**Product**
A folding crop-spraying quadcopter for a firm that rents farm drones by the day. Crews change daily, carry it in pickups, hose it down and handle it roughly. The firm wants quick turnarounds and repairs at its own depots.

**Work**
- Carries 62 kg of spray liquid and puts out at least 18 L/min.
- Drop size is set in flight, separately from the flow, down to 0.15 mm at full flow.
- Hovers at full weight for at least 5 minutes, with a fifth of the charge left.
- Senses obstacles ahead and behind, and its height over the crop.

**Transport and handling**
- Passes a 3.5 m gateway with its propellers spread.
- Folds by hand, without tools, into 1.5 x 1.0 m of a pickup bed, 1.0 m high.
- Stands on its own feet on level ground at every stage of folding.
- Two people lift it: at most 50 kg without battery and liquid.

**Safety and hard use**
- Motors must not start if lift could fold an arm.
- Survives landing full at 1 m/s.
- Works in pesticide, dust and sun up to 40 °C, and is hosed clean daily.
- The tank comes out without tools for washing.
- A damaged arm is changed with hand tools, without opening sealed electronics.

**Must fit**
- The firm's battery: 68.4 V, 30 Ah, 360 A lasting and 600 A for 10 s, 15 kg. Its body is 275 x 120 mm and 330 mm high, with guide ribs at its sides and a blade connector under its nose.

**Business**
- 1,000 a year.
- Works cost under US$7,000 without battery.
- The maker has a general machine and sheet-metal shop with an assembly hall. It buys from the usual trade suppliers of mouldings, castings, forgings, profiles, composites, rubber, springs, electronics and coatings.

# The design

**Lift, and what it costs in current**

The liquid is 62 kg and the battery 15. I allow 34 kg for the rest, so I design for 111 kg at take-off. That is 1,089 N, or 272 N a rotor.

The battery is given, so hover time depends on rotor size. With 610 mm blades I estimate 14.3 N m at 2,300 rpm and 57 A for each motor. Pumps and nozzles add about 11 A, which makes 240 A, and four fifths of 30 Ah then last 6.0 minutes. Hover power goes inversely with radius. Blades of 500 mm would take about 290 A and leave 5.0 minutes, with nothing to spare. Blades of 800 mm on the same centres would span 3.5 m, the whole gateway. With 610 mm it spans 3.12 m.

The motors drive the hubs directly. A smaller geared motor would put a gearbox in the spray. The controllers hold the rotors to 3,100 rpm. Thrust grows with the square of speed, so that gives 272 x (3,100/2,300)² = 494 N, 1.8 times the weight. I build the arms for 580 N.

At the socket's mouth, 774 mm from the rotor, 580 N bends the arm with 449 N m. A 50 x 46 mm tube has a section modulus of 3.48 cm³, so it sees 129 MPa. Aluminium of that size, which yields at about 240 MPa, would carry it too, but the longer tube would weigh 635 g against 420 g in carbon. Two people have to lift this, so I take carbon, whose strength the tube's maker must still show.

**Arms that must pass each other**

The arms swing back along the frame, and both on a side end up beside the same rail. The controller, motor and hub stand nearly 200 mm tall together. On upright pins the arms would have to be mounted at two levels far apart, which a 90 mm rail can't offer.

So I lean the pins about the arm's axis, the rear ones by 12° and the front ones by 22°. Open, all four arms lie level, the front pair 12 mm below the rear. Folded, the rear tubes end about 730 mm above the ground and the front ones about 330 mm, and the front motors pass under the rear arms. The front arms go first.

This has a price. An arm that rises as it folds is folded by its own lift. At the rear that is 580 N x 0.896 m x sin 12° = 108 N m, or 133 with the rotor's reaction. At the front, lift presses the arm into its stop with 180 N m.

A plain hook would carry that rear load on its tip. I use an over-centre lever with a link that pushes on a lug of the arm's socket. The link's line passes 59.8 mm from the hinge pin, so it carries 2.2 kN. That force passes 3.1 mm outside the lever's pivot and holds the lever shut with 6.8 N m. The small catch at the tip only guards against knocks. The link turns on an eccentric, so a depot can take up wear.

A Hall switch in each tube senses a magnet in the shut lever, and the flight controller arms only when all four are shut. Lift can't fold a front arm, but the blades of one that is left folded would strike the legs.

An unlatched arm mustn't swing into someone. Six disc springs, nested in three pairs, clamp the joint with 3.8 kN, and the dry lining alone holds 0.45 x 3.8 kN x 13.75 mm = 24 N m. Wet, the whole joint holds about 23 N m, 1.6 times the 14 from a front arm's weight. Three single springs would give 2.5 kN and hold only 15. The price is stiffer folding, with up to 50 N at the motor. Padded clips hold the folded tubes.

**A frame round the tank**

The liquid must sit near the middle, since its weight comes and goes. The tank drops through an open frame with its load about 60 mm ahead of the centre, and the battery drops in 198 mm behind it. If the rest balances, the centre of mass moves from 7 mm forward when full to 61 mm aft when empty. A battery on top of the tank would move less, but it would block the filler and have to come off for each wash.

A moulded carbon body would be lighter, but it needs large tools and is hard to repair. The cost limit decides for two 30 x 90 x 2 mm aluminium box rails and two cross members, sawn and drilled. Extruded corner blocks are glued and bolted into the cross members. The forks for the arms bolt through the rails, with sleeves that keep the thin walls from caving in.

The landing gear is two bent 30 mm tubes on hollow rubber feet. Two braces tie the legs and carry the front and rear radars, and a height radar hangs beside the rear one. The soles reach 406 mm before and behind the middle. That keeps the aircraft standing while only the front arms are folded.

**Liquid and drops**

The tank stands on four load cells. Its own weight wouldn't keep it there on a rough road, so a webbing tie with a hand buckle holds each side to its rail. The ties have 4 mm of slack, which leaves the weight to the cells. One end of the tank can then rise 8 mm at most, and its keys sit 9.5 mm deep. Self-sealing hose couplings and one bayonet plug let it out with its pumps, without tools, and a valve shuts its outlet while the strainer is cleaned. Two 10 L/min pumps feed one nozzle each.

Pressure nozzles tie drop size to flow, so I throw the liquid off a motor-driven 90 mm disc under each rear arm, behind the camera. At 10 L/min and 7,700 rpm the rim runs at 36 m/s and the liquid takes 0.167 kg/s x 36² = about 220 W. The motor's other 39 W go through an aluminium cooler into the liquid itself.

**Water out, arms off**

The electronics sit in two housings, each a tray and a cover on a foam gasket. A membrane vent keeps a cold hosing from sucking water past the seals. Cover screws come from below, but for two in the battery connector's pocket. Each rotor controller sits in its motor mount with fins in the downwash, which by estimate keep its rise to 40 K in a full hover.

Power for the front motors runs inside the rails. Each arm has its own loom, with a plug outside the housing wall. To change an arm, the depot takes out two plug screws and the hinge pin, and at the rear a hose.

**Making a thousand**

There are 4,000 arms a year, so the sockets are drop forged and the mount shells die cast in A380. Both serve all four corners. Blades, trays and covers are injection moulded. The blades' eyes are cored with narrow slots that run with the pull. They see an estimated 80 MPa at top speed, and propeller roots should stand twice their greatest pull, here 160 MPa. The usual nylon with 30% glass breaks at about 110 when moist, so the blades are of a partly aromatic nylon with 50%, which breaks at about 220. That is at room temperature, so its strength in hot sun and over many starts has still to be worked out. The 3.5 mm HDPE tank is rotationally moulded, since a hollow tank with flutes would otherwise need costly tools or a welded seam. All four forks come from one extrusion.

Forks and corner blocks go on each rail first, while a straight driver still reaches their bolts. The cross members follow on a flat jig. Then come fittings, landing gear and housings. Arms are built aside and pinned on, and tank, blades and battery go in last.

**Check**

- Payload: not shown yet. The tank holds 62.8 L by estimate, and 62 kg of water needs 62. Moulding shrinkage could take that 1%, so the first tank must be measured, and its top raised if it is short.
- 18 L/min: the pumps are rated at 20 together; to be tested through the hoses.
- Drops: about 0.13 mm estimated; to be tested.
- Hover: 6.0 minutes calculated, but 5.4 at the tallied weight, too near 5 to call met; to be tested.
- Sensing: radars are placed for all three directions; range to be tested.
- Gateway: met, 3.12 m.
- Folded: met, about 1,290 x 830 x 885 mm, by hand.
- Standing while folding: met on level ground by estimate. With battery and tank both out, the centre of mass comes within 54 mm of the soles' ends, so a slope of a few degrees could tip it.
- Lifting: met, 34 kg in the budget. A tally of the pieces gives about 42 kg, which still passes but would cut hover to about 5.4 minutes and full lift to 1.7 times the weight. It must be weighed.
- Start lock: met, on all four arms.
- Landing: hoops and feet should take 75 J, against 60 J of motion at 1 m/s and the tallied weight. If lift ends at touchdown, each 10 mm that they give adds 12 J. Their travel must be worked out, and hoops or feet made to take more if it passes 13 mm; to be tested.
- Spray, hosing and 40 °C: to be tested.
- Tank and arm removal: met by the layout.
- Battery: body and ribs fit by the layout. The connector is rated at 350 A lasting, so one for the battery's 360 must be specified.
- Works cost: not costed, which must be done before release. The sawn frame, the shared fork profile and the parts common to all corners serve it.

Another thin margin stays open: the motors are rated at 15.5 N m against 14.3 in a full hover, or about 15.3 at the tallied weight. My torque estimate could be out by more than that, so their heat must be measured in a full hover at 40 °C, and larger motors fitted if it is too much. The stress in the blades' eyes is an estimate too, so they need a spin test when moist and hot before any flight.

design.py (build123d, millimetres) builds the pieces and their assembly, and ends with product, the parts list, where each made piece names the folder of its shop programs. Its other words: bodies: what moves as one, the first standing still; joins: how the copies of a body hold; joints: a tree, each at 0 in the pose drawn; stops: copies that meet at the end of a range; followers: pushed along until they touch; springs: their two ends; cables: drawn only; order: each copy with the way it comes from, and how far; show: about six seconds of the product at work; carries: the load of its use; yearly: how many are made in a year; spec: the ratings, loads, sizes and flows of such a product; drives: what moves each axis; tools: tool points with their payload; balances: it walks, flies, swims or balances. Part 1 of 5:

FILE: design.py
"""T-M65 folding crop-spraying quadcopter. x to the right, +y to the battery end (rear), z up."""
import math
from functools import cache

from build123d import *


# Frame: two side rails and two cross members, bolted through corner blocks
RAIL_W, RAIL_H, RAIL_L, RAIL_WALL, RAIL_OUT = 30, 90, 692, 2, 198
RAIL_CORNER = 1  # inside the box sections
RAIL_Z = 580  # height of the frame
RAIL_IN, RAIL_X, DECK_Z = RAIL_OUT - RAIL_W, RAIL_OUT - RAIL_W / 2, RAIL_Z + RAIL_H / 2
CROSS_Y, CROSS_W, CROSS_WALL = 300, 40, 2
CROSS_PORTS, CROSS_PORT_D = (-66, 0, 66), 36  # lightening holes on the neutral axis
BLOCK_FLANGE, BLOCK_SPAN, BLOCK_H, BLOCK_STEM, BLOCK_WALL, BLOCK_NOTCH = 7, 74, 85, 74, 3, (22, 30, 3)
# The stem is milled, and has play for the raw box's scatter, which epoxy fills
STEM_PLAY, STEM_STOCK, STEM_CORNER, STEM_LEAD = (0.3, 1), 0.5, 2, 1.5
BLOCK_W, STEM_H = (size - 2 * CROSS_WALL - 2 * play for size, play in zip((CROSS_W, RAIL_H), STEM_PLAY))
CROSS_L = 2 * (RAIL_IN - BLOCK_FLANGE)
FORK_BOLTS = [(y, z) for y in (-28, 28) for z in (-18, 18)]  # about the cross member's axis
BLOCK_BOLT_X, BLOCK_BOLT_Z, BLOCK_BOLT_HOLE = 106, (-28, 28), 8.5
CRUSH_D, CRUSH_WALL = 14, 2.5  # sleeves round the fork bolts, inside the rails
LOOM_HOLES, LOOM_HOLE_D = range(-180, 91, 90), 40  # in the rails' inner walls: the leads are handed along through them
PILOT = {3.5: 2.8}  # holes for tapping screws
RIVET_NUT_D, RIVET_NUT_L = 6, 8  # M4, for all that is screwed to the frame's thin walls

# Landing gear
LEG_D, LEG_WALL, LEG_BEND, LEG_X, LEG_PIN_Z = 30, 1.5, 60, 138, 560
# A leg has room in its bore for the bender's scatter, and its end stays clear of the box, so that the bolt finds all its holes
LEG_BORE, LEG_MOUTH, LEG_LEAD, LEG_END_GAP, LEG_PIN_HOLE, LEG_PIN_CLEAR = 30.8, 33, 0.8, 2.5, 6.6, 7
FOOT_PAD, SKID_X = 24, 276
FOOT_L, FOOT_HEEL = 40, 406  # the feet reach out under the skids' end bends, so that it stands with one pair of arms folded and battery and tank out
FOOT_W, FOOT_TOP, FOOT_LIP, FOOT_ROUND, FOOT_VOID, FOOT_VOID_DROP = 36, 16, 3, 2, 17, 25  # 80 Shore A; hoops and hollow feet take 75 J, a full landing at 1.1 m/s
SKID_Z = FOOT_PAD + LEG_D / 2
HOOP = [(LEG_X, CROSS_Y, DECK_Z - CROSS_WALL - LEG_END_GAP), (LEG_X, CROSS_Y, 490), (SKID_X, 420, SKID_Z), (SKID_X, 275, SKID_Z), (251, 140, 112)]  # its rear half
BRACE_D, BRACE_WALL, BRACE_FLAT, BRACE_END, CLAMP_Z = 20, 1.5, 30, 9, 310
CLAMP_WALL, CLAMP_BOLT, CLAMP_HALF, CLAMP_L, CLAMP_SLIT = 3, 29.5, 37.5, 38, 0.6
RADAR_D, RADAR_L, RADAR_DROP, RADAR_SCREW = 100, 150, 72, 55
RADAR_SLEEVE_D, RADAR_SLEEVE_WALL, RADAR_SLEEVE_L = 8, 1.2, 17.5  # inside the brace
ALTIMETER_X, ALTIMETER_DROP, STRAP_L, STRAP_BOLT, STRAP_T, STRAP_SLIT = -107, 104, 24, 17, 3, 1  # the height radar hangs beside the rear radar, with a clear view down

# Arm folds. A hinge's own axes: u along the arm, v toward the latch, w along the pin
HINGE_X, HINGE_Y, HINGE_RISE = 242, 286, {1: 7, -1: 13}
ARM_ANGLE = 37
ARM_ROLL = {1: 12, -1: 22}  # the pins lean: the rear arms rise as they fold, and the front arms sink until their blades pass under the rear hinges
ARM_LENGTH = {1: 896, -1: 828}  # pin to rotor, rear and front
TUBE_D, TUBE_WALL, TUBE_V, TUBE_START = 50, 2, 14, 46
GLUE_LINE = 0.1
PIN_D, PIN_PLAY, PIN_HEAD_D, PIN_HEAD_H, PIN_FLATS, PIN_THREAD, PIN_THREAD_L = 12, 0.05, 20, 5, 17, 8, 11
PIN_SHANK, PIN_PILOT, PIN_RELIEF, PIN_WASHER_T = 84.3, 1.2, 2, 1.6  # the washer is centred by a pilot and seats on the pin's shoulder, which sets the springs
# The fold's brake: disc springs pull the pin's collar on to the socket with 3.8 kN, and so its lining on to the lower cheek. It holds 27 N m dry and 23 wet,
# against 14 from a front arm's weight, and a hand at the motor moves it with 50 N at most
PIN_COLLAR_D, PIN_COLLAR_L, LINING_D, LINING_BORE, LINING_T, EAR_SPACER = 16, 9.5, 35, 20, 1.2, (18, 12.5, 34.9)
CONE_D, CONE_BORE, CONE_T, CONE_FREE, CONES = 25, 12.2, 1.5, 2.05, 3  # DIN 2093 A 25, in series as three nested pairs
BUSH_D, BUSH_FLANGE_D, BUSH_FLANGE = 14, 20, 1
EAR_R, EAR_IN, EAR_OUT = 19, 18, 27  # the socket's two ears
FORK_GAP, FORK_H, FORK_R, FORK_FLOOR, FORK_BACK, FORK_END = 2 * (EAR_OUT + LINING_T), 74, 28, 27, 56, 57
PIN_SEAT = EAR_OUT + BUSH_FLANGE + PIN_COLLAR_L  # the head stands clear of the upper cheek, so the fork isn't bent
CONE_FITTED = (PIN_SHANK - PIN_SEAT - FORK_H / 2) / CONES - CONE_T
FORK_RELIEF, FORK_WEB, FORK_THREAD_L = (4, 29), 7, 24  # a channel in the base, between its tapped holes
FORK_REBATE = (RAIL_H / 2 - 1, 13)  # takes a front fork's corner off, under the tray
STOP_U, SHOULDER_U, SHOULDER_W, SHOULDER_H = 34, 44, 64, 74  # the socket's shoulder is the open stop
SOCKET_END, CABLE_BORE, SOCKET_PEG_U, SOCKET_PAD, FORGE_DRAFT = 122, 35, 100, 32, 3
FOLD = {end: 180 - math.degrees(math.atan(1 / (math.tan(math.radians(ARM_ANGLE)) * math.cos(math.radians(roll))))) for end, roll in ARM_ROLL.items()}  # until the arm lies along the rail
BASE_ANGLE = 90 - FOLD[1]  # of the fork's base about the pin
CLIP_REACH, CLIP_W, CLIP_WALL, CLIP_PAD, CLIP_MOUTH = 222, 30, 4, 5, 10  # reach from the pin; the mouth faces the arm's path
CLIP_LIPS, CLIP_WEB, CLIP_SCREWS = 65, 2.4, [(-62, z) for z in (-9, 9)]  # the lips stand 45.3 apart and hold 30 N m, against 22 at 0.5 g
CLIP_X, CLIP_TOE = HINGE_X + TUBE_V - RAIL_OUT, -82
SLEEVE_D, SLEEVE_ROOT, SLEEVE_BORE, SLEEVE_BEND, SLEEVE_Y, SLEEVE_DROP = 24, 21, 18, 22, 374, 4  # corrugated elbow from tray to fork
# Each arm's loom ends in a keyed plug, which is screwed to a receptacle in the tub's wall
JACK_HOLE, JACK_W, JACK_FLANGE, JACK_L, JACK_NOSE, JACK_SCREWS, ARM_PLUG_SCREWS = 22.5, 26, 4, 26, (22, 16), (-28, 28), (-18, 18)

# Over-centre latch, in (u, v)
LEVER_PIVOT, LINK_PIVOT, CATCH_PIVOT = (44, 54), (122, 52), (180, 57)
LEVER_BACK = [(54, 64), (80, 72), (102, 72), (130, 67), (184, 67), (194, 76), (238, 76)]
# The link's seat turns on the round nose of the socket's lug. Shut, the link's pin lies past the line from the lever's pivot through that nose,
# so a load that would fold the arm presses the lever on to its stop, the keeper
LUG_NOSE, LUG_T, LUG_ROUND, LUG_NECK, LUG_BACK, LUG_STOCK = (76, 55), 10, (-40, 125), 4.5, 14, 1
LINK_SEAT_R, LINK_HORN, LINK_LIP = 5, -35, 3.5  # the seat, its lower end in degrees about the nose, and the lip that leads it on
LINK_SPRING_U, LINK_SPRING_V, LINK_SPRING_WIRE, LINK_SPRING_FITTED, LINK_SPRING_FREE = 98, 57, 0.6, 11, 21  # it lays the lip on the nose
# Thrust would fold a rear arm, and a front arm left folded would strike the legs, so a Hall switch inside each tube senses a magnet in the shut lever
SENSOR_U, SENSOR_L, SENSOR_W, SENSOR_H, MAGNET_D, MAGNET_L, MAGNET_V, MAGNET_POCKET, MAGNET_PLAY = 150, 20, 6, 4, 10, 10, 64.5, 1.5, 0.3
LEVER_PIN_D, LINK_PIN_D, CATCH_PIN_D, PIVOT_PLAY = 6, 9, 4, 0.1
LUG_R = LINK_SEAT_R - PIVOT_PLAY / 2
# The link turns on an eccentric, which sets the latch tight and takes up wear
THROW, JOURNALS, JOURNAL_PLAY, ECCENTRIC_HEAD_D, ECCENTRIC_FLATS, ECCENTRIC_THREAD = 0.5, (10, 6), 0.04, 14, 12, 5
ECCENTRIC_W = {"head": 15.3, "journal": 10.3, "cam": 5.6, "shoulder": -6.05, "relief": -9.7, "thread": -11.2, "tip": -17.5}  # where each part starts
ECCENTRIC_AT, LEVER_CHEEK = (LINK_PIVOT[0], LINK_PIVOT[1] + THROW), 43.5
LEVER_EYE_R, FORK_EAR_R, LEVER_ROOT, LEVER_WAIST, LEVER_WALL, LATCH_T = 8, 8.5, 27.5, 10, 4, 10
LEVER_WASHER_T = 0.5  # a wave washer at each eye keeps the open lever where it is left
KEEPER_U, KEEPER_L, KEEPER_WALL, KEEPER_TOP, KEEPER_BAR = 182, 16, 3, 47.5, 3
HOOK_REACH, HOOK_PLAY, HOOK_T = 2.5, 0.6, 2.8
SPRING_U, SPRING_V, SPRING_D, SPRING_WIRE, SPRING_FITTED, SPRING_FREE = 202, 55, 8, 0.9, 15, 20  # the trigger moves at 6 N and is open at 12
LEVER_OPEN, LINK_SWING, CATCH_OPEN = 53.5, (0, 15.9), 14.2  # where they meet the sleeve, the lug and the lever

# Motor mounts: two die-cast shells clamp each tube
MOUNT_R, MOUNT_W, MOUNT_L, MOUNT_H, MOUNT_WALL, MOUNT_DRAFT, CLAMP_GAP = 68, 122, 132, 34, 2, 2, 0.6
TUBE_END, PEG_X, PEG_D = 70, -97, 6
LINER_L, LINER_WALL = 80, 3  # inside the tube, under the mount's three saddles
MOUNT_BOLTS = [(x, y) for x in (-113, -81) for y in (-37, 37)]
MOTOR_SCREWS = [(x, y) for x in (-21, 21) for y in (-21, 21)]
LEAD_HOLE_X, LEAD_HOLE_D, WELL_D, WELL_FLOOR, MOTOR_PAD = -51, 20, 13, 5, 6
CONTROLLER_X, CONTROLLER_W, CONTROLLER_TOP, CONTROLLER_JACK, UNDER_T = (-32, 44), 56, -2, (-14, 4, 24, 13), 3.5
# The controller's own heat sink hangs in the open air under the mount. It sheds 2.9 W/K in the wash, so a full hover warms it by 27 to 40 K
SINK_X, SINK_W, SINK_R, FINS, FIN_PITCH, FIN_T, FIN_H, SINK_POST_H = (-38, 50), 96, 63, 15, 6, 1.5, 22, 27
SINK_SCREWS, SINK_BOSS = [(x, y) for x in (-24, 30) for y in (-40, 40)], 10
LAMP_X, LAMP_HOLE = 56.5, 10
LAMP_SCREWS = [(LAMP_X, y) for y in (-15, 15)]

# Rotors
THRUST = 580  # N each: the load that the arms are built for
MOTOR_D, MOTOR_H = 156, 58
STATOR_D, STATOR_Z, SLOTS, MAGNETS, SHAFT_D, BEARING_D, BEARING_W, BEARING_Z = 138, (13, 41), 36, 42, 15, 32, 9, (5, 33)
HUB_W, HUB_T, HUB_TOP_T, HUB_POST_D = 46, 10, 4, 42
HUB_SCREWS = [(x, y) for x in (-10, 10) for y in (-10, 10)]
HUB_POST_BORE, BLADE_SLEEVE_BORE, HUB_THREAD_L = 16, 8.2, 14
PIVOT_R, ROOT_R, ROOT_T, BLADE_SLEEVE_D, WASHER_D, WASHER_T = 50, 22, 20, 16, 42, 1.9
ROOT_SWELL, GATE_FLAT = 34, 0.8  # the root is a lens of this thickness with two flat faces, and a flat for its wide gate; its eye bears 44 MPa hovering, and 80 under the 7.6 kN of top speed
WAVE_D, WAVE_BORE, WAVE_SEAT, ROOT_PLAY = 24, 17, 0.9, 0.2  # a wave spring in the upper washer's recess gives each blade its friction
HUB_GAP = ROOT_T + 2 * WASHER_T + ROOT_PLAY
BLADE_SET, BLADE_SWING = 88.5, (-117.7, 122.7)  # from the arm; until the trailing and the leading edge meet the hub's post
# radius, leading edge, trailing edge, pitch angle, thickness, rise
BLADE_ROWS = [(52, 21, -21, 0, 27, 0), (68, 20, -21.5, 0, 21, 0), (82, 21.5, -25, 3, 14.5, 0), (105, 25, -35, 10, 8.5, 1), (135, 28, -46, 16, 6.5, 3), (165, 32, -50, 18, 6.5, 4),
              (200, 34, -50, 18, 6.5, 5), (250, 33, -48, 17, 6.5, 6), (310, 31, -43, 15, 6.5, 7), (370, 29, -37, 13, 6.5, 8),
              (430, 27.5, -32, 12, 6.5, 9), (490, 26, -27, 11, 6.4, 10), (550, 24.5, -23, 10, 6, 11), (610, 23, -20, 9, 5.2, 12)]
# Full noses and thin tails keep the blades from twisting, and put their flutter above 3700 rpm even when moist
TRAILING_EDGE, CAMBER, NOSE_FULLNESS, TAIL_TAPER, SHANK = 0.8, 0.03, 1.8, 2.6, (68, 135)  # over the shank the section turns from an oval into the airfoil
# Narrow slots core the eye from both faces and the shank from below. They run with the pull, between ribs of 4 to 5.5 and under a closed skin
CORE_W, CORE_SKIN, CORE_DRAFT, CORE_R, CORE_END, CORE_SPOKE, CORE_SPOKE_ANGLE = 3, 3.5, 0.6, 15, 3, 2, 148
CORE_RUNS = [((5.5, 14.5), (77, 19.5)), ((9, 7), (77, 12)), ((12, 0), (77, 4.5)), ((9, -7), (69, -4)), ((5.5, -14.5), (53, -12.5))]

# Nozzles, measured down from the arm's axis
STALK_D, STALK_WALL, STALK_END, STALK_GRIP, STALK_BOLTS = 30, 1.5, -188, 30, (-84, -172)
NOZZLE_WALL, NOZZLE_D, NOZZLE_SEAT, NOZZLE_RIM, NOZZLE_SCREW_Z, BRIM_Z, BRIM_D = 2.5, 56, -254, -262, -258, -286, 98
FEED_Z, FEED_D, VALVE_R, VALVE_TOP = -271, 10, 52, -215
# The motor stands on an aluminium cooler. The liquid runs round a gallery in it, takes the motor's heat, and leaves by a ring of spouts just over the disc
COOLER_FOOT, COOLER_ROOF, COOLER_SPIGOT, COOLER_GROOVES, GROOVE_W, GROOVE_DEPTH, SHAFT_HOLE = -280, 4, 50.4, (-265, -270, -275), 2, 1.5, 9
GALLERY, GALLERY_WALL, GALLERY_RING, GLAND_D, GLAND_DEPTH = (30, 40), 2, (41, 2), 46, 1.55
SPOUTS, SPOUT_R, SPOUT_D, SPOUT_WALL, SPOUT_Z = 8, 17.5, 3, 1.2, -290
NOZZLE_JACK_ANGLE, NOZZLE_JACK_R, NOZZLE_JACK_Z, NOZZLE_JACK_W, NOZZLE_PLUG_L = -45, 37, -241, 12, 44  # the motor's M12 socket reaches out through an open slot
DISC_D, DISC_Z, DISC_HUB_TOP, DISC_VANES, DISC_SHAFT, DISC_FLAT = 90, -296, -288, 24, 5, 2
NOZZLE_MOTOR_SCREWS, BASE_SCREWS, FINE_PITCH = [(0, -9.5), (0, 9.5)], [(-9.5, 0), (9.5, 0)], 1  # two clamp the motor on the cooler, and two more take the base with them
NOZZLE_MOTOR_D, NOZZLE_MOTOR_H, ARMATURE_D = 44, 46, 26

# Tank; its plans are given for the right half
PAYLOAD = 62  # kg
TANK_WALL, TANK_RADIUS, KEY_RADIUS, SEAT_FILLET = 3.5, 12, 6.5, 1
TANK_SEAT, TANK_TOP, TANK_FLOOR = 640, 824, 206
TANK_PLAN = [(89, -268), (202, -160), (202, 88), (172, 120)]
BELLY_PLAN = [(84, -253), (160, -180), (160, 78), (138, 102)]  # the part that hangs through the frame, 8 from the rails
RIDGE_HALF, RIDGE_H, RIDGE_FALL, RIDGE_Y = 22, 9, 18, (-100, -45, 72)  # its nose, its knee and its tail
FILLER, FILLER_HOLE, FILLER_PAD_D, NECK_D, NECK_PITCH, NECK_H = (117, -5), 102, 126, 116, 3, 26
CAP_D, CAP_H, CAP_WALL, CAP_LOBES, CAP_GASKET_T, CAP_THREAD_L, VENT_D, VENT_ANGLE = 178, 17, 2.5, 10, 3, 17, 10, 37
CAP_RINGS = (19, 34)
CAP_Z = TANK_TOP + NECK_H + CAP_GASKET_T - 0.9  # the foam gasket is squeezed, with 80 N
OUTLET, OUTLET_HOLE, GAUGE, GAUGE_HOLE = (0, 48), 38, (-48, 60), 16
PORT_D, PORT_PITCH, PORT_L, MANIFOLD_D, MANIFOLD_RUN, MANIFOLD_RISE, PUMP_Z = 33, 2, 13, 40, 42, 38, 133
LAND_D, LAND_T = 47, 3  # plug and unions stop on these flanges, outside their O-rings, which they squeeze by a fifth however hard they are turned
BALL_D, BALL_BORE, BALL_Z, BALL_PLAY, BALL_STEM, TAP_LEVER, TAP_FACE, TAP_SHUT = 24, 15, 16, 0.1, 7, (30, 10, 5), 22, 90  # the outlet's valve, DN 15
MANIFOLD_DROP, SCREEN_D, SCREEN_REACH = 36, 21.6, 7  # the strainer stands up through the manifold into the outlet's bore
SPIGOT_SEAT, SPIGOT_L, SPIGOT_BORE, SPIGOT_RING, SPIGOT_RING_Z = 31, 16, 22, 27, -10  # the outlet plugs in: it seals at any angle, and may slide 3 each way
HOSE_D, HOSE_BORE, PUSH_IN_D, PUSH_IN_L = 10, 8, 16, 12  # polyurethane hose 10 x 8 in push-in sockets
HOSE_R, HOSE_ANGLE, SADDLES_U = 33.5, 40, (148, 400, 650)  # under the rear tubes, in the mouth of the clip
COUPLER_MOUTH, HOSE_PLUG_L = 30, 24  # both halves of a coupling seal as they part
PUMP_OUTLET_X, PUMP_FEET = 80, (112, 144)
TANK_BACK = BELLY_PLAN[-1][1]
PLATE_Y, PLATE_T, PLATE_WINDOWS = TANK_BACK + 1, 3, [(200, 44, 100), (306, 76, 76)]  # each window's height above the floor, width and length
TANK_INSERTS = [(x, z) for x in (-52, 52) for z in (275, 345)]
METER_X, METER_Y, METER_Z, COUPLER_Y, COUPLER_Z, HOSE_Y, HOSE_X = 22, 122, (262, 362), 134, 566, 120, 212
LOAD_CELLS, CELL_SCREW, CELL_PAD, CELL_FOOT = (50, -125), 36, (27, 60), 2
KEY_X, KEY_DEPTH, KEY_PLAY = 188, 9.5, 1.5  # a collar under the shoulders drops between the load pads, and a key between each pair
TIE_Y, TIE_Z, TIE_RISE, TIE_OUT, TIE_W, TIE_T = -38, 605, 65, TANK_PLAN[1][0] + 1 - RAIL_OUT, 24, 3  # webbing from rail to tank, midway between the load cells
TIE_BOSS = (TANK_PLAN[1][0], TIE_Y, TIE_Z + TIE_RISE)
FLUTE_W, FLUTE_DEPTH, FLUTE_RADIUS = 18, 14, 9  # flutes run with the load, and stiffen back, sides and floor
BACK_FLUTES, SIDE_FLUTES, FLOOR_FLUTES = (-92, 0, 92), (-100, -38, 24), (-40, 40)
SUMP_Y, SUMP_SLOPE, BILGE_X, BILGE_SLOPE = 12, 10, 72, 24

# Battery, 275 x 120 x 330 under its cap
VOLTS = 68.4
BATTERY_W, BATTERY_D, BATTERY_H, BATTERY_Y, BATTERY_TOP = 275, 120, 330, 198, 726
GUIDE_Y, GUIDE_SLOT, GUIDE_DEPTH, GUIDE_WALL, GUIDE_LEDGE, GUIDE_SCREWS = 155, 25, 29, 3, 440, (550, 605)
GUIDE_PLAY, GUIDE_FLARE, GUIDE_MOUTH = 0.5, 8, 24  # the mouth widens above the rail
PLUG_W, PLUG_Y, PLUG_TOP, PLUG_SEAL_W = 120, (291, 305), 678, 4  # the connector comes up through a pocket of the rear cover
CONTACTS_X, CONTACT_H, CONTACT_PLAY = [side * x for side in (1, -1) for x in range(15, 46, 6)], 18, 0.8
TONGUE_W, TONGUE_T, TONGUE_H, TONGUE_LEAD, TONGUE_PLAY, STRIKER_Z = 18, 8, 30, 3, 0.4, 696  # a tapered pilot finds the battery first, and its latch hooks in it
LATCH_PIVOT, LATCH_BITE, LATCH_OPEN, LATCH_TAB_W, LATCH_SPRING_AT, LATCH_SPRING_L = (296, 715), 3.5, 14, 50, (278, 700), 11
POCKET_W, POCKET_BACK, POCKET_RISE = 182, 314, 40

# Housings; plans for the right half
SHELL_WALL, SHELL_RADIUS, GASKET_T, GASKET_SQUEEZE, GASKET_W = 2.4, 8, 3, 1.15, 5
TRAY_TOP = DECK_Z + SHELL_WALL
RIM_Z = TRAY_TOP + GASKET_T - GASKET_SQUEEZE
POCKET_FLOOR = RIM_Z + POCKET_RISE
PLAN = {-1: [(83, -507), (137, -452), (209, -400), (209, -172), (190, -172), (99, -281)],
        1: [(130, 282), (152, 262), (152, 183), (212, 183), (212, 394), (175, 422), (121, 422), (74, 448)]}
FRONT_DOME, FRONT_DOME_D, FRONT_DOME_H, DOME_DISH = (0, -418), 78, 96, (44, 0.4)
REAR_DOME, REAR_DOME_D, REAR_DOME_H = (174, 300), 44, 92
CROWN, CROWN_FALL, WING_STEP, WING_H = {1: 52, -1: 62}, 8, 250, 26  # each middle panel falls away beyond two creases; the rear wings lie a step lower
TUB_BACK, TUB_SIDE, TUB_FLOOR, TUB_DRAFT = 349, 205, 512, 1.5
TUB_PLAN = {-1: [(80, -472), (TUB_SIDE, -393), (TUB_SIDE, -TUB_BACK)], 1: [(TUB_SIDE, TUB_BACK), (TUB_SIDE, 391), (168, 416)]}
COVER_SCREWS = {end: [(s * x, y) for s in (1, -1) for x, y in half] for end, half in ((1, ((118, 335), (45, 430))), (-1, ((118, -335), (50, -486), (148, -252))))}
TIP_SCREWS, POCKET_SCREWS = ([(s * x, y) for s in (1, -1)] for x, y in ((162.5, 206), (73, 299)))  # they draw the rear cover's wings and front edge down
BOSS_RISE, WING_BOSS_RISE = 30, 22  # above the rim, where the tray's wells meet the cover's bosses
DECK_SCREW_X, WING_SCREW_Y = 84, {1: 215, -1: -228}
RAIL_PORT, PORT_HOLE, GROMMET_BORE, GROMMET_GROOVE = (180, 549), 20, 17, 3  # cables between rail and tray
PORT_LEAD_X, PORT_LEAD_Z, PORT_TRUNK_Z = 4, -2, 4.8  # where the leads pass the seal of a rail's port
FLOOR_PORT_X, FLOOR_PORT_Y = 70, 380
UNDER_UNIT = {1: (0, 378), -1: (0, -425)}  # the tank's socket and the camera, under the trays
AERIALS, AERIAL_THREAD = [(side * 145, -368) for side in (1, -1)], 6  # they hang under the front tray
UNDER_SCREW_X, UNDER_LEAD_D = 22, 18  # their leads go through with the plugs on
UNDER_GASKET_D, UNDER_GASKET_PLAY, UNDER_SQUEEZE = UNDER_LEAD_D + 2 * GASKET_W, 0.2, 0.9  # a foam ring in a groove of camera and socket seals the lead hole
BREATHER_X, BREATHER_HOLE, BREATHER_D, BREATHER_H = 110, 8, 14, 6  # each housing breathes through a membrane in its floor
CARRIER_W, CARRIER_T, CARRIER_Y, CARRIER_FOOT, CARRIER_WINDOW, STANDOFF_D, STANDOFF_L = 200, 2, (290, 356), 526, (104, 60, 10), 4.2, 8
# The power board lies face up over the rear tub, so that a straight driver reaches its terminals; the adapter board stands in the front tub
POWER_Y, BOARD_Z, PLATE_SCREW, PLATE_TONGUE = 360, 574, (0, 426), 20
BOARD_SIZE, BOARD_T = {1: (200, 84), -1: (140, 90)}, {1: 3.2, -1: 1.6}
BOARD_HOLES = {end: [(x, y) for x in (-span, span) for y in (-depth, depth)] for end, span, depth in ((1, 70, 36), (-1, 62, 38))}
# Where the leads land on the power board and on the adapter board
TERMINAL_W, TERMINAL_H, TERMINAL_PITCH, TERMINAL_PINS, PIN_PITCH, PIN_HOLE = 10, 7, 13, 4, 2.54, 1.475  # press-fit bush M5 with 4 x 4 pins, 160 A, for boards to 3.2 thick
PIN_SIDE = 1.13  # its pins are square, and only their corners cut into the plating of the holes
BATTERY_TERMINALS = [(side * (11 + TERMINAL_PITCH * k), -35) for side in (-1, 1) for k in range(4)]  # plus on the left, minus on the right
DRIVE_BANK, DRIVE_POLES = (91, 15), [(1, 1), (-1, 1), (-1, -1), (1, -1)]  # the arm's end and the pole of each terminal in a bank; like poles lie together
DRIVE_TERMINALS = {(side, *feed): (side * DRIVE_BANK[0], DRIVE_BANK[1] + (k - 1.5) * TERMINAL_PITCH) for side in (1, -1) for k, feed in enumerate(DRIVE_POLES)}
TAIL_T, TAIL_FIN = 2, 3  # the connector's two copper tails, 50 x 2, are screwed straight on to the battery's terminals, with a barrier between them
EYE_T, BARREL, BARREL_D, POWER_LEAD_D = 2, (8, 19), 8, 6  # tube lug 10 mm2 M5, as wide as its terminal
GUARD_WALL, GUARD_H, GUARD_REACH = 2.6, 13, 21  # its channels keep the lugs from turning, and the poles apart
PLUG_ROW, PLUG_RISE = {1: 20, -1: -24}, 9
PLUGS = {1: {"left drive": -76, "left antenna": -65, "left nozzle": -51, "height radar": -37, "tank": -20, "battery": -3, "trunk": 18, "radar": 37, "right nozzle": 51, "right antenna": 65, "right drive": 76},
         -1: {"left lamp": -65, "left drive": -56, "scale": -45, "camera": -35, "controller": -16, "radar": 4, "right lamp": 14, "right drive": 24, "trunk": 48}}


def sin(degrees):
    return math.sin(math.radians(degrees))


def cos(degrees):
    return math.cos(math.radians(degrees))


def tan(degrees):
    return math.tan(math.radians(degrees))


BASE = (Align.CENTER, Align.CENTER, Align.MIN)
CORNERS = [(1, 1), (-1, 1), (1, -1), (-1, -1)]  # rear right, rear left, front right, front left


def hinge(side, end):
    """The axes u, v, w of one arm's fold, at the middle of its pin."""
    roll = ARM_ROLL[end]
    u = Vector(side * cos(ARM_ANGLE), end * sin(ARM_ANGLE), 0)
    v = Vector(-side * sin(ARM_ANGLE) * cos(roll), end * cos(ARM_ANGLE) * cos(roll), -end * sin(roll))
    return Plane((side * HINGE_X, end * HINGE_Y, RAIL_Z + end * HINGE_RISE[end]), x_dir=u, z_dir=u.cross(v)).location


def facing(point, way):
    """A place whose z points the given way."""
    return Plane(point, z_dir=way).location


def upright(point, way, up=(0, 0, 1)):
    """A place whose z points the given way, and whose y points up."""
    return Plane(point, x_dir=Vector(up).cross(Vector(way)), z_dir=way).location


def spot(place, *point):
    return (place * Pos(*point)).position


def heading(place, *way):
    return spot(place, *way) - place.position


def xyz(point):
    return [round(v, 5) + 0.0 for v in point]


def whole(half):
    """A plan that is symmetric about x = 0, anticlockwise, from its right half."""
    return [*half, *((-x, y) for x, y in reversed(half))]


def facet(a, b, z, lean):
    """The plane through the plan's edge a to b at height z. It leans in as it rises; with a negative lean, as it falls."""
    out = Vector(b[1] - a[1], a[0] - b[0], 0).normalized()
    return Plane((*a, z), z_dir=out * cos(lean) + Vector(0, 0, sin(lean)))


def pair(plane):
    """A facet and its mirror image."""
    o, n = plane.origin, plane.z_dir
    return [plane, Plane((-o.X, o.Y, o.Z), z_dir=(-n.X, n.Y, n.Z))]


def crowned(top, x, fall):
    """A facet across the middle, and the two that fall away from it beyond x."""
    return [top, *pair(Plane((x, top.origin.Y, top.origin.Z), z_dir=top.z_dir / top.z_dir.Z + Vector(tan(fall), 0, 0)))]


def walls(plan, z, lean):
    return [facet(a, b, z, lean) for a, b in zip(plan, plan[1:] + plan[:1])]


def roof(z):
    return Plane((0, 0, z), z_dir=(0, 0, 1))


def floor(z):
    return Plane((0, 0, z), z_dir=(0, 0, -1))


def faceted(facets, radius, wall=0):
    """The body behind all the facets, with rounded edges; with a wall, the room inside it."""
    with BuildPart() as body:
        Box(3000, 3000, 3000)
        for plane in facets:
            split(bisect_by=plane.offset(-radius), keep=Keep.BOTTOM)
        offset(amount=radius - wall, kind=Kind.ARC)
    return body.part


def turned(profile, axis=Axis.Z):
    """A profile of (radius, height) points, revolved about z or x."""
    with BuildPart() as part:
        with BuildSketch(Plane.XZ if axis == Axis.Z else Plane.XY):
            Polygon(*(profile if axis == Axis.Z else [(h, r) for r, h in profile]), align=None)
        revolve(axis=axis)
    return part.part


def post(at, z0, z1, d0, d1=None):
    """A cylinder or cone along z."""
    plane = Plane((*at, z0))
    return Solid.make_cylinder(d0 / 2, z1 - z0, plane) if d1 in (None, d0) else Solid.make_cone(d0 / 2, d1 / 2, z1 - z0, plane)


def rod(at, along, d, length):
    return Solid.make_cylinder(d / 2, length, Plane(at, z_dir=along))


def block(x0, x1, y0, y1, z0, z1):
    return Solid.make_box(x1 - x0, y1 - y0, z1 - z0, Plane((x0, y0, z0), x_dir=(1, 0, 0), z_dir=(0, 0, 1)))


def drafted(x0, x1, y0, y1, z0, z1, draft):
    """A block that is drafted from z0 toward z1."""
    less = abs(z1 - z0) * tan(draft)
    rims = [Wire.make_polygon([(x0 + k, y0 + k, z), (x1 - k, y0 + k, z), (x1 - k, y1 - k, z), (x0 + k, y1 - k, z)]) for k, z in ((0, z0), (less, z1))]
    return Solid.make_loft(rims, ruled=True)


def drilled(holes):
    """The bodies of holes given as (mouth, way in, diameter, depth)."""
    return [rod(*hole) for hole in holes]


def ring(outside, inside, z0, z1):
    return turned([(inside / 2, z0), (outside / 2, z0), (outside / 2, z1), (inside / 2, z1)])


def ribbed(d, z0, z1, ribs=16):
    """A collar with ribs to grip."""
    with BuildPart() as collar:
        with BuildSketch(Plane.XY.offset(z0)):
            Circle(d / 2 - 2)
            with PolarLocations(d / 2 - 2, ribs):
                Rectangle(4, 4)
        extrude(amount=z1 - z0)
    return collar.part


def turn_point(point, degrees):
    return (point[0] * cos(degrees) - point[1] * sin(degrees), point[0] * sin(degrees) + point[1] * cos(degrees))


# ---------------------------------------------------------------- housings
def dome(at, d, z0, z1, wall, radius=7):
    with BuildPart() as cap:
        add(post(at, z0, z1 - wall, d - 2 * wall + 2 * (z1 - wall - z0) * tan(3), d - 2 * wall))
        fillet(cap.edges().sort_by(Axis.Z)[-1], radius - wall)
    return cap.part


@cache
def front_skin(wall=0):
    """Low shoulders, a raised spine with the antenna dome, and a notch round the tank's nose."""
    nose, cheek, corner, tip, inner_tip, notch = PLAN[-1]
    low, back = floor(RIM_Z - 20), facet(tip, inner_tip, RIM_Z, 4)
    shoulders = [low, back, facet((-1, -476), (1, -476), RIM_Z, 10), *pair(facet(cheek, corner, RIM_Z, 10)), *pair(facet(corner, tip, RIM_Z, 5)),
                 *pair(facet(corner, tip, RIM_Z + 30, 81)), facet((-1, -365), (1, -365), RIM_Z + 48, 76), facet((1, -290), (-1, -290), RIM_Z + 44, 80)]
    spine = [low, facet((1, -225), (-1, -225), RIM_Z, 4), facet((-nose[0], nose[1]), nose, RIM_Z, 12), *pair(facet(nose, cheek, RIM_Z, 16)),
             *pair(facet((140, -452), (152, -281), RIM_Z, 45)), *crowned(roof(RIM_Z + 68), CROWN[-1], CROWN_FALL),
             *crowned(facet((-1, -380), (1, -380), RIM_Z + 68, 78), CROWN[-1] - 3, CROWN_FALL), *crowned(facet((1, -335), (-1, -335), RIM_Z + 68, 74), CROWN[-1] - 3, CROWN_FALL)]
    gap = [floor(RIM_Z - 60), roof(RIM_Z + 150), facet((1, 0), (-1, 0), RIM_Z, 0), facet((-notch[0], notch[1]), notch, RIM_Z, -3), *pair(facet(notch, inner_tip, RIM_Z, -3))]
    with BuildPart() as skin:
        add([faceted(shoulders, SHELL_RADIUS, wall), faceted(spine, SHELL_RADIUS, wall), dome(FRONT_DOME, FRONT_DOME_D - 4, RIM_Z + 40, RIM_Z + FRONT_DOME_H, wall)])
        add(faceted(gap, SHELL_RADIUS, -wall), mode=Mode.SUBTRACT)
    return skin.part


@cache
def rear_skin(wall=0):
    """Shoulders with two antenna domes, a raised middle panel with the connector's pocket, and wings beside the battery."""
    bay, bay_side, inner_tip, tip, corner, cheek, step, tail = PLAN[1]
    low = floor(RIM_Z - 20)
    shoulders = [low, facet(inner_tip, tip, RIM_Z, 4), facet(cheek, step, RIM_Z, 8), *pair(facet(tip, corner, RIM_Z, 4)), *pair(facet(corner, cheek, RIM_Z, 8)),
                 roof(RIM_Z + 48), *pair(facet(tip, corner, RIM_Z + 34, 50)), facet((1, 345), (-1, 345), RIM_Z + 48, 77), facet((-1, 275), (1, 275), RIM_Z + 48, 77)]
    panel = [low, facet((-1, 240), (1, 240), RIM_Z, 4), facet(tail, (-tail[0], tail[1]), RIM_Z, 8), *pair(facet(step, tail, RIM_Z, 12)),
             *pair(facet((154, 282), (150, 422), RIM_Z, 45)), *crowned(roof(RIM_Z + 62), CROWN[1], CROWN_FALL), *crowned(facet((1, 350), (-1, 350), RIM_Z + 62, 80), CROWN[1] - 3, CROWN_FALL)]
    wings = [floor(RIM_Z + WING_H), roof(RIM_Z + 150), facet((-1, 0), (1, 0), RIM_Z, 0), facet((1, WING_STEP), (-1, WING_STEP), RIM_Z + WING_H, -15)]
    gap = [floor(RIM_Z - 60), roof(RIM_Z + 150), facet((-1, 0), (1, 0), RIM_Z, 0), facet(bay, (-bay[0], bay[1]), RIM_Z, -2), *pair(facet(bay_side, bay, RIM_Z, -2)),
           *pair(facet(inner_tip, bay_side, RIM_Z, -2))]
    pocket = [floor(POCKET_FLOOR), roof(RIM_Z + 150), facet((-1, 250), (1, 250), RIM_Z, 0), facet((1, POCKET_BACK), (-1, POCKET_BACK), POCKET_FLOOR, -2),
              *pair(facet((POCKET_W / 2, -1), (POCKET_W / 2, 1), POCKET_FLOOR, -2))]
    domes = [dome((side * REAR_DOME[0], REAR_DOME[1]), d, RIM_Z + z0, RIM_Z + z1, wall, radius)
             for side in (1, -1) for d, z0, z1, radius in ((REAR_DOME_D + 8, 20, 60, 4), (REAR_DOME_D - 4, 50, REAR_DOME_H, 5))]
    with BuildPart() as skin:
        add([faceted(shoulders, SHELL_RADIUS, wall), faceted(panel, SHELL_RADIUS, wall), *domes])
        add([faceted(gap, SHELL_RADIUS, -wall), faceted(wings, SHELL_RADIUS, -wall), faceted(pocket, 2, -wall)], mode=Mode.SUBTRACT)
    return skin.part


def boss_z(at):
    return RIM_Z + (0 if at in TIP_SCREWS else BOSS_RISE if abs(at[1]) > CROSS_Y else WING_BOSS_RISE)


def cover(skin, screws, ribs):
    """A shell on the gasket, with screw bosses and ribs (x, from y, to y, lower edge) under its roof."""
    with BuildPart() as room:
        add(skin(SHELL_WALL))
        add([*(post(at, boss_z(at), RIM_Z + 70, 6.8, 6.8 + (RIM_Z + 70 - boss_z(at)) / 50) for at in screws), *(drafted(x - 0.9, x + 0.9, y0, y1, RIM_Z + 70, RIM_Z + z, 0.6) for x, y0, y1, z in ribs)], mode=Mode.SUBTRACT)
    with BuildPart() as shell:
        add(skin())
        split(bisect_by=roof(RIM_Z), keep=Keep.TOP)
        add([room.part, *(post(at, boss_z(at) - 1, boss_z(at) + 12, PILOT[3.5] + 0.1, PILOT[3.5] - 0.2) for at in screws)], mode=Mode.SUBTRACT)
    return shell.part


@cache
def make_front_cover():
    (d, deep), top = DOME_DISH, RIM_Z + FRONT_DOME_H
    with BuildPart() as part:
        add(cover(front_skin, COVER_SCREWS[-1], [(x, -470, -290, 54) for x in (-64, 64)]))
        add(post(FRONT_DOME, top - deep, top, d - 4 * deep, d), mode=Mode.SUBTRACT)
    return part.part


@cache
def make_rear_cover():
    with BuildPart() as part:
        add(cover(rear_skin, COVER_SCREWS[1] + TIP_SCREWS, [(x, 320, 420, 51) for x in (-66, 0, 66)]))
        add([block(-PLUG_W / 2 - 0.5, PLUG_W / 2 + 0.5, PLUG_Y[0] - 0.5, PLUG_Y[1] + 0.5, RIM_Z, RIM_Z + 80), *(post(at, RIM_Z, POCKET_FLOOR + 1, 4.5) for at in POCKET_SCREWS)], mode=Mode.SUBTRACT)
    return part.part


@cache
def tub(end, wall=0):
    """The well of a tray, beyond the cross member."""
    plan = whole(TUB_PLAN[end])
    chamfers = [facet(a, b, TUB_FLOOR + 24, -35) for a, b in zip(plan, plan[1:] + plan[:1]) if max(abs(a[1]), abs(b[1])) > TUB_BACK]
    return faceted([roof(TRAY_TOP + 20), floor(TUB_FLOOR), *walls(plan, DECK_Z, -TUB_DRAFT), *chamfers], 5, wall)


def deck_outline(end, less=0):
    with BuildSketch() as outline:
        Polygon(*whole(PLAN[end]), align=None)
        fillet(outline.vertices(), SHELL_RADIUS - 1)
        if less:
            offset(amount=-less)
    return outline.sketch


def deck_screws(end):
    return [(side * x, y) for x, y in ((DECK_SCREW_X, end * CROSS_Y), (RAIL_X, WING_SCREW_Y[end])) for side in (1, -1)]


def floor_ports(end):
    return [(side * FLOOR_PORT_X, end * FLOOR_PORT_Y) for side in (1, -1)]


def breather_spot(end):
    return (BREATHER_X, end * FLOOR_PORT_Y)


def under_screws(end):
    return [(side * UNDER_SCREW_X, UNDER_UNIT[end][1]) for side in (1, -1)]


def screw_well(at, wall=0):
    return post(at, DECK_Z - 1 if wall else TRAY_TOP - 1, boss_z(at) - wall, 15 - 2 * wall * 0.85, 13.4 - 2 * wall * 0.85)


@cache
def tray_moulding(end):
    """The deck that lies on the frame, its tub, and wells for the cover's screws."""
    holes = [*((at, DECK_Z, 4.6) for at in deck_screws(end)), *((at, TUB_FLOOR, PORT_HOLE) for at in floor_ports(end)), *((at, TUB_FLOOR, 4.5) for at in under_screws(end)),
             (UNDER_UNIT[end], TUB_FLOOR, UNDER_LEAD_D), *((at, boss_z(at) - SHELL_WALL, 3.9) for at in COVER_SCREWS[end])]
    holes += [(PLATE_SCREW, DECK_Z, 4.6)] if end > 0 else [(at, TUB_FLOOR, AERIAL_THREAD + 0.4) for at in AERIALS]
    pads = TIP_SCREWS * (end > 0)
    with BuildPart() as tray:
        add(tub(end))
        split(bisect_by=roof(TRAY_TOP), keep=Keep.BOTTOM)
        extrude(deck_outline(end).moved(Pos(0, 0, DECK_Z)), amount=SHELL_WALL, dir=(0, 0, 1))
        add([*(screw_well(at) for at in COVER_SCREWS[end]), *(post(at, TRAY_TOP, RIM_Z, 8.2, 8) for at in pads)])
        add([tub(end, SHELL_WALL), *(screw_well(at, SHELL_WALL) for at in COVER_SCREWS[end])], mode=Mode.SUBTRACT)
        add([*(post(at, z - 0.5, z + SHELL_WALL + 0.5, d) for at, z, d in holes), *(post(at, DECK_Z, RIM_Z, 3.9) for at in pads)], mode=Mode.SUBTRACT)
    return tray.part


def tub_lean(z):
    return (DECK_Z - z) * tan(TUB_DRAFT)


def jack_place(side, end):
    """On the outside of a tub's side wall, and square to it: x points out, y away from the tank."""
    z, out = RAIL_Z - end * SLEEVE_DROP, Vector(side * cos(TUB_DRAFT), 0, -sin(TUB_DRAFT))
    return Plane((side * (TUB_SIDE - tub_lean(z)), end * SLEEVE_Y, z), x_dir=out, z_dir=out.cross(Vector(0, end, 0))).location


def tray_holes(end):
    """For the arms' receptacles and the ways into the rails, drilled in the tub's walls, and for the breather in its floor."""
    jacks = [(spot(jack_place(side, end), 0, 0, z), heading(jack_place(side, end), -1, 0, 0), d, depth)
             for side in (1, -1) for z, d, depth in ((0, JACK_HOLE, 12), *((z, 4.5, 6) for z in JACK_SCREWS + ARM_PLUG_SCREWS))]
    return [*jacks, *(((side * RAIL_PORT[0], end * TUB_BACK, RAIL_PORT[1]), (0, end, 0), PORT_HOLE, 13) for side in (1, -1)),
            ((*breather_spot(end), TUB_FLOOR), (0, 0, 1), BREATHER_HOLE, 7)]


def tray(end):
    with BuildPart() as part:
        add(tray_moulding(end))
        add(drilled(tray_holes(end)), mode=Mode.SUBTRACT)
    return part.part


@cache
def make_front_tray():
    return tray(-1)


@cache
def make_rear_tray():
    return tray(1)


def gasket_outline(end):
    with BuildSketch() as band:
        add(deck_outline(end))
        add(deck_outline(end, GASKET_W), mode=Mode.SUBTRACT)
    return band.sketch


def gasket(end):
    """Closed-cell foam under the cover's rim."""
    with BuildPart() as part:
        extrude(gasket_outline(end), amount=GASKET_T, dir=(0, 0, 1))
    return part.part


@cache
def make_front_gasket():
    return gasket(-1)


@cache
def make_rear_gasket():
    return gasket(1)


def plug_gasket_outline():
    with BuildSketch() as band:
        with Locations((0, sum(PLUG_Y) / 2)):
            Rectangle(PLUG_W + 2 * PLUG_SEAL_W, PLUG_Y[1] - PLUG_Y[0] + 2 * PLUG_SEAL_W)
            Rectangle(PLUG_W, PLUG_Y[1] - PLUG_Y[0], mode=Mode.SUBTRACT)
    return band.sketch


@cache
def make_plug_gasket():
    """Closed-cell foam between the connector's shoulder and the floor of the cover's pocket."""
    with BuildPart() as part:
        extrude(plug_gasket_outline(), amount=GASKET_T, dir=(0, 0, 1))
    return part.part


def floor_gasket_outline():
    with BuildSketch() as band:
        Circle(UNDER_GASKET_D / 2)
        Circle(UNDER_LEAD_D / 2, mode=Mode.SUBTRACT)
    return band.sketch


@cache
def make_floor_gasket():
    """Closed-cell foam round the lead hole, between a tray's floor and the camera or the tank's socket."""
    with BuildPart() as part:
        extrude(floor_gasket_outline(), amount=GASKET_T)
    return part.part


# ---------------------------------------------------------------- tank
def flute(face, across, *ends):
    """The facets of a groove through a face's origin, with flanks at 45 degrees."""
    bottom, across = face.offset(-FLUTE_DEPTH).origin, Vector(across)
    flanks = [Plane(bottom + across * (side * FLUTE_W / 2), z_dir=across * side - face.z_dir) for side in (1, -1)]
    return [Plane(bottom, z_dir=-face.z_dir), face.offset(10), *flanks, *ends]

def seated(body, shoulders, wall):
    """A body under the tank's shoulders, blended into them."""
    with BuildPart() as part:
        add([body, shoulders])
        seat = part.faces().filter_by(Plane.XY).filter_by_position(Axis.Z, TANK_SEAT + wall - 0.1, TANK_SEAT + wall + 0.1)[0]
        fillet(seat.inner_wires()[0].edges(), SEAT_FILLET + wall)
    return part.part


@cache
def tank_skin(wall=0):
    """The faceted top with its ridge and filler pad, and the fluted belly that drains to the outlet."""
    nose, cheek, hip, tail = TANK_PLAN
    top = [floor(TANK_SEAT), *walls(whole(TANK_PLAN), TANK_SEAT, 0), *pair(facet((0, -1), (0, 1), TANK_TOP, 86)),
           facet((-1, -30), (1, -30), TANK_TOP, 77), *pair(facet(nose, cheek, TANK_TOP - 86, 32)), facet((-1, nose[1]), (1, nose[1]), TANK_TOP - 90, 35)]
    crest, (nose_y, knee_y, tail_y) = TANK_TOP + RIDGE_H, RIDGE_Y
    ridge = [floor(TANK_TOP - 70), *crowned(roof(crest), RIDGE_HALF, RIDGE_FALL), *crowned(facet((-1, knee_y), (1, knee_y), crest, 90 - RIDGE_FALL), RIDGE_HALF - 3, RIDGE_FALL),
             facet((1, tail_y), (-1, tail_y), crest, 65), facet((-1, nose_y), (1, nose_y), crest - (knee_y - nose_y) * tan(RIDGE_FALL), 50),
             *pair(facet((110, -1), (110, 1), 0, 0)), facet((1, 110), (-1, 110), 0, 0)]
    slope = facet((-1, SUMP_Y), (1, SUMP_Y), TANK_FLOOR, SUMP_SLOPE - 90)
    belly = [roof(TANK_SEAT + 40), floor(TANK_FLOOR), *walls(whole(BELLY_PLAN), TANK_SEAT, 0), slope, *pair(facet((BILGE_X, -1), (BILGE_X, 1), TANK_FLOOR, BILGE_SLOPE - 90))]
    upright_flutes = [*(((x, TANK_BACK), (0, 1, 0)) for x in BACK_FLUTES), *(((side * BELLY_PLAN[1][0], y), (side, 0, 0)) for y in SIDE_FLUTES for side in (1, -1))]
    flutes = [*(flute(Plane((*at, 0), z_dir=out), Vector(out).cross(Vector(0, 0, 1)), roof(TANK_SEAT + 60), floor(TANK_FLOOR - 40)) for at, out in upright_flutes),
              *(flute(Plane((x, SUMP_Y, TANK_FLOOR), z_dir=slope.z_dir), (1, 0, 0), facet((1, 0), (-1, 0), TANK_FLOOR, 50), facet((-1, -300), (1, -300), 0, 0)) for x in FLOOR_FLUTES)]
    x, ends = RAIL_X - CELL_PAD[0] / 2 - KEY_PLAY, CELL_PAD[1] / 2 + KEY_PLAY
    (_, front), (_, back), y0, y1 = *BELLY_PLAN[1:3], LOAD_CELLS[1] + ends, LOAD_CELLS[0] - ends
    collar = whole([(x - 14, front), (x, front + 20), (x, back - 12), (x - 14, back + 8)])
    gussets = whole([(x - 12, y0 - 13), (x + 8, y0 + 7), (x + 8, y1 - 7), (x - 12, y1 + 13)])
    over, under = roof(TANK_SEAT + 20), floor(TANK_SEAT - KEY_DEPTH)
    steps = [[over, floor(TANK_SEAT - 50), *walls(collar, 0, 0), *pair(facet(*collar[1:3], TANK_SEAT - KEY_DEPTH + 4, -35))], [over, under, *walls(whole([(KEY_X, y0), (KEY_X, y1)]), 0, 0)]]
    seat = faceted([floor(TANK_SEAT + wall), roof(TANK_SEAT + 30), *(side.offset(-TANK_RADIUS - 0.5) for side in walls(whole(TANK_PLAN), 0, 0))], 0.2)
    pad, flank = FILLER_PAD_D + 1 - 2 * wall * tan(22.5), 17
    with BuildPart() as skin:
        add(faceted(belly, TANK_RADIUS, wall))
        smooth = skin.part
        add([faceted(facets, FLUTE_RADIUS - TANK_WALL, -wall) for facets in flutes], mode=Mode.SUBTRACT)
        rims = [edge for edge in skin.edges(Select.LAST) if smooth.shell().distance_to(edge @ 0.5) < 0.01]
        fillet(rims, FLUTE_RADIUS - wall)
        add(seated(skin.part, faceted(top, TANK_RADIUS, wall), wall), mode=Mode.REPLACE)
        for facets in steps:
            add(seated(faceted(facets, KEY_RADIUS, wall), seat, wall))
        add(faceted([over, under, *walls(gussets, 0, 0)], KEY_RADIUS, wall))
        add([faceted(ridge, TANK_RADIUS, wall), post(FILLER, TANK_TOP - wall - flank, TANK_TOP - wall, pad + 2 * flank, pad)])
    return skin.part


def tank_holes():
    """Opened after moulding: filler, outlet, level gauge and six inserts."""
    return [((*FILLER, TANK_TOP), (0, 0, -1), FILLER_HOLE, 38), ((*OUTLET, TANK_FLOOR), (0, 0, 1), OUTLET_HOLE, 18), ((*GAUGE, TANK_FLOOR), (0, 0, 1), GAUGE_HOLE, 10),
            *(((x, TANK_BACK, z), (0, -1, 0), 9, 8) for x, z in TANK_INSERTS), *(((side * TIE_BOSS[0], *TIE_BOSS[1:]), (-side, 0, 0), 9, 8) for side in (1, -1))]


@cache
def make_tank():
    with BuildPart() as tank:
        add(tank_skin())
        add([tank_skin(TANK_WALL), *drilled((at, way, d, TANK_WALL + 2) for at, way, d, _ in tank_holes())], mode=Mode.SUBTRACT)
    return tank.part


def neck_profile(outside):
    """Weld flange, threaded neck and the step that the strainer hangs on."""
    bore, r = FILLER_HOLE / 2, outside / 2
    return [(bore + 0.3, 0), (FILLER_PAD_D / 2, 0), (FILLER_PAD_D / 2, 3), (r + 0.3 * (outside > NECK_D), 3), (r, NECK_H), (bore + 3.3, NECK_H), (bore + 3, 3), (bore, 3)]


@cache
def make_filler_neck():
    """Its thread is cut on the lathe"""
    return turned(neck_profile(NECK_D))


def cap_lobes(wall, z0, z1):
    """The lobed grip, drafted from its lower edge."""
    def plan(z):
        less = wall + (z - z0) * tan(2)
        with BuildSketch(Plane.XY.offset(z)) as lobes:
            with Locations(Rot(0, 0, 180 / CAP_LOBES)):
                Circle(CAP_D / 2 - less)
            with PolarLocations(CAP_D / 2 + 7, CAP_LOBES, start_angle=180 / CAP_LOBES):
                Circle(13 + less, mode=Mode.SUBTRACT)
            fillet(lobes.vertices(), 7 - less)
        return lobes.sketch

    with BuildPart() as grip:
        loft([plan(z0), plan(z1)], ruled=True)
    return grip.part


@cache
def cap_moulding():
    """z = 0 is the gasket's seat."""
    r = NECK_D / 2
    with BuildPart() as cap:
        add(cap_lobes(0, -CAP_H, CAP_WALL))
        add(cap_lobes(CAP_WALL, -CAP_H, 0), mode=Mode.SUBTRACT)
        add([turned([(r - 1.7, -CAP_THREAD_L), (r + 3.1, -CAP_THREAD_L), (r + 3.3, 0), (r - 1.9, 0)]),
             *(turned([(at, CAP_WALL), (at + 3.4, CAP_WALL), (at + 3, CAP_WALL + 3), (at + 0.4, CAP_WALL + 3)]) for at in CAP_RINGS), post((0, 0), CAP_WALL, CAP_WALL + 3, 19, 18)])
    return cap.part


@cache
def make_cap():
    """Its thread is cut on the lathe"""
    with BuildPart() as cap:
        add(cap_moulding())
        add([ring(NECK_D, 100, -CAP_THREAD_L, 0), post((0, 0), -1, CAP_WALL + 4, VENT_D)], mode=Mode.SUBTRACT)
    return cap.part


def cap_gasket_outline():
    """Closed-cell FKM sponge, a little larger than the thread's relief, which grips it."""
    with BuildSketch() as band:
        Circle(NECK_D / 2 + 0.1)
        Circle(FILLER_HOLE / 2, mode=Mode.SUBTRACT)
    return band.sketch


@cache
def make_cap_gasket():
    with BuildPart() as seal:
        extrude(cap_gasket_outline(), amount=CAP_GASKET_T)
    return seal.part


MANIFOLD_PORTS = [((1, 0, 0), MANIFOLD_RUN), ((-1, 0, 0), MANIFOLD_RUN), ((0, 0, -1), MANIFOLD_DROP), ((0, 0, 1), MANIFOLD_RISE)]  # pumps, strainer, tank
TAPPED_PORTS = MANIFOLD_PORTS[:3]


def manifold_core(way, length, past=0):
    """The bore behind one port, as moulded."""
    root = 29.6 if way[0] else 28.8
    return Solid.make_cone(root / 2, root / 2 + (30.4 - root) / 2 * (length + past) / length, length + past, Plane((0, 0, 0), z_dir=way))


@cache
def manifold_moulding():
    """A cross under the tank's outlet, with a flange at each tapped port."""
    land = turned([(0, 0), (LAND_D / 2, 0), (LAND_D / 2, -LAND_T), (MANIFOLD_D / 2 - 2, -LAND_T - 1), (0, -LAND_T - 1)])
    with BuildPart() as cross:
        add([rod((-MANIFOLD_RUN, 0, 0), (1, 0, 0), MANIFOLD_D, 2 * MANIFOLD_RUN), post((0, 0), -MANIFOLD_DROP, MANIFOLD_RISE, MANIFOLD_D - 1)])
        add([land.moved(facing(Vector(way) * length, way)) for way, length in TAPPED_PORTS])
        add([manifold_core(*port) for port in MANIFOLD_PORTS], mode=Mode.SUBTRACT)
    return cross.part


@cache
def make_manifold():
    tap_drill = (PORT_D - PORT_PITCH) / 2
    port = turned([(0, 0), (PORT_D / 2, 0), (PORT_D / 2, -PORT_L - 3), (tap_drill, -PORT_L - 3), (tap_drill, -PORT_L - 6), (tap_drill - 3, -PORT_L - 6 - 3 / tan(59)), (0, -PORT_L - 6 - 3 / tan(59))])
    r, top, bottom = SPIGOT_SEAT / 2, MANIFOLD_RISE, MANIFOLD_RISE - SPIGOT_L - 4
    seat = turned([(0, top), (r + 1, top), (r, top - 1), (r, bottom), (r - 3, bottom - 3 / tan(59)), (0, bottom - 3 / tan(59))])
    with BuildPart() as cross:
        add(manifold_moulding())
        add([seat, *(port.moved(facing(Vector(way) * length, way)) for way, length in TAPPED_PORTS)], mode=Mode.SUBTRACT)
    return cross.part


def pump_plate_outline():
    """In (x, z): it hangs on the tank's four inserts, and carries the meter and both pumps."""
    half = [(PUMP_FEET[1] + 10, PUMP_Z - 10), (PUMP_FEET[1] + 10, PUMP_Z + 10), (64, PUMP_Z + 26), (40, PUMP_Z + 60), (64, 265), (64, 357)]
    with BuildSketch() as plate:
        Polygon(*whole([(64, PUMP_Z - 16), *half]), align=None)
        fillet(plate.vertices(), 6)
        for z, wide, high in PLATE_WINDOWS:
            with Locations((0, z)):
                RectangleRounded(wide, high, 16, mode=Mode.SUBTRACT)
        with Locations(*TANK_INSERTS, *((side * x, PUMP_Z) for x in PUMP_FEET for side in (1, -1))):
            Circle(5.5 / 2, mode=Mode.SUBTRACT)
        with Locations((PUMP_OUTLET_X, PUMP_Z), (-PUMP_OUTLET_X, PUMP_Z)):
            Circle(9, mode=Mode.SUBTRACT)
    return plate.sketch


@cache
def make_pump_plate():
    with BuildPart() as plate:
        extrude(pump_plate_outline(), amount=PLATE_T, dir=(0, 0, 1))
    return plate.part


# ---------------------------------------------------------------- rotors
def out_of_shank(radius):
    return min(max((radius - SHANK[0]) / (SHANK[1] - SHANK[0]), 0), 1)


def mean_line(row, s):
    """A point of a section's cambered middle line; s runs from 0 at the nose to 1 at the tail."""
    radius, lead, trail, pitch, _, rise = row
    y = lead + (trail - lead) * s
    return Vector(radius - PIVOT_R, y, rise + y * tan(pitch) + 4 * CAMBER * out_of_shank(radius) * (lead - trail) * s * (1 - s))


def airfoil(row):
    """One section of a blade that turns anticlockwise: nearly as thick over its first third as at its crest, with a thin, flat trailing edge."""
    share, stations = out_of_shank(row[0]), [k / 10 for k in range(-10, 11)]
    taper, fullness = 0.8 + (TAIL_TAPER - 0.8) * share, 1 + (NOSE_FULLNESS - 1) * share
    crest = 1 / (1 + 2 * taper)

    def point(station):
        s = station ** 2
        belly = math.tanh(fullness * station / math.sqrt(crest) * ((1 - s) / (1 - crest)) ** taper) / math.tanh(fullness)
        return mean_line(row, s) - Vector(0, 0, (belly * (row[4] - TRAILING_EDGE * math.sqrt(crest)) + station * TRAILING_EDGE) / 2)

    points = [point(station) for station in stations]
    return Wire([Edge.make_spline(points, parameters=stations), Edge.make_line(points[-1], points[0])])


@cache
def solid_blade():
    with BuildPart() as blade:
        with BuildSketch(Plane.XZ):
            Ellipse(ROOT_R, ROOT_SWELL / 2)
            split(bisect_by=Plane.YZ)
        revolve(axis=Axis.Z)
        split(bisect_by=Plane.YZ.offset(GATE_FLAT - ROOT_R), keep=Keep.TOP)
        add(Solid.make_loft([airfoil(row) for row in BLADE_ROWS]))
        add([post((0, 0), -ROOT_T, ROOT_T, BLADE_SLEEVE_D + 0.2), post((0, 0), ROOT_T / 2, ROOT_T, 3 * ROOT_R), post((0, 0), -ROOT_T, -ROOT_T / 2, 3 * ROOT_R)], mode=Mode.SUBTRACT)
    return blade.part
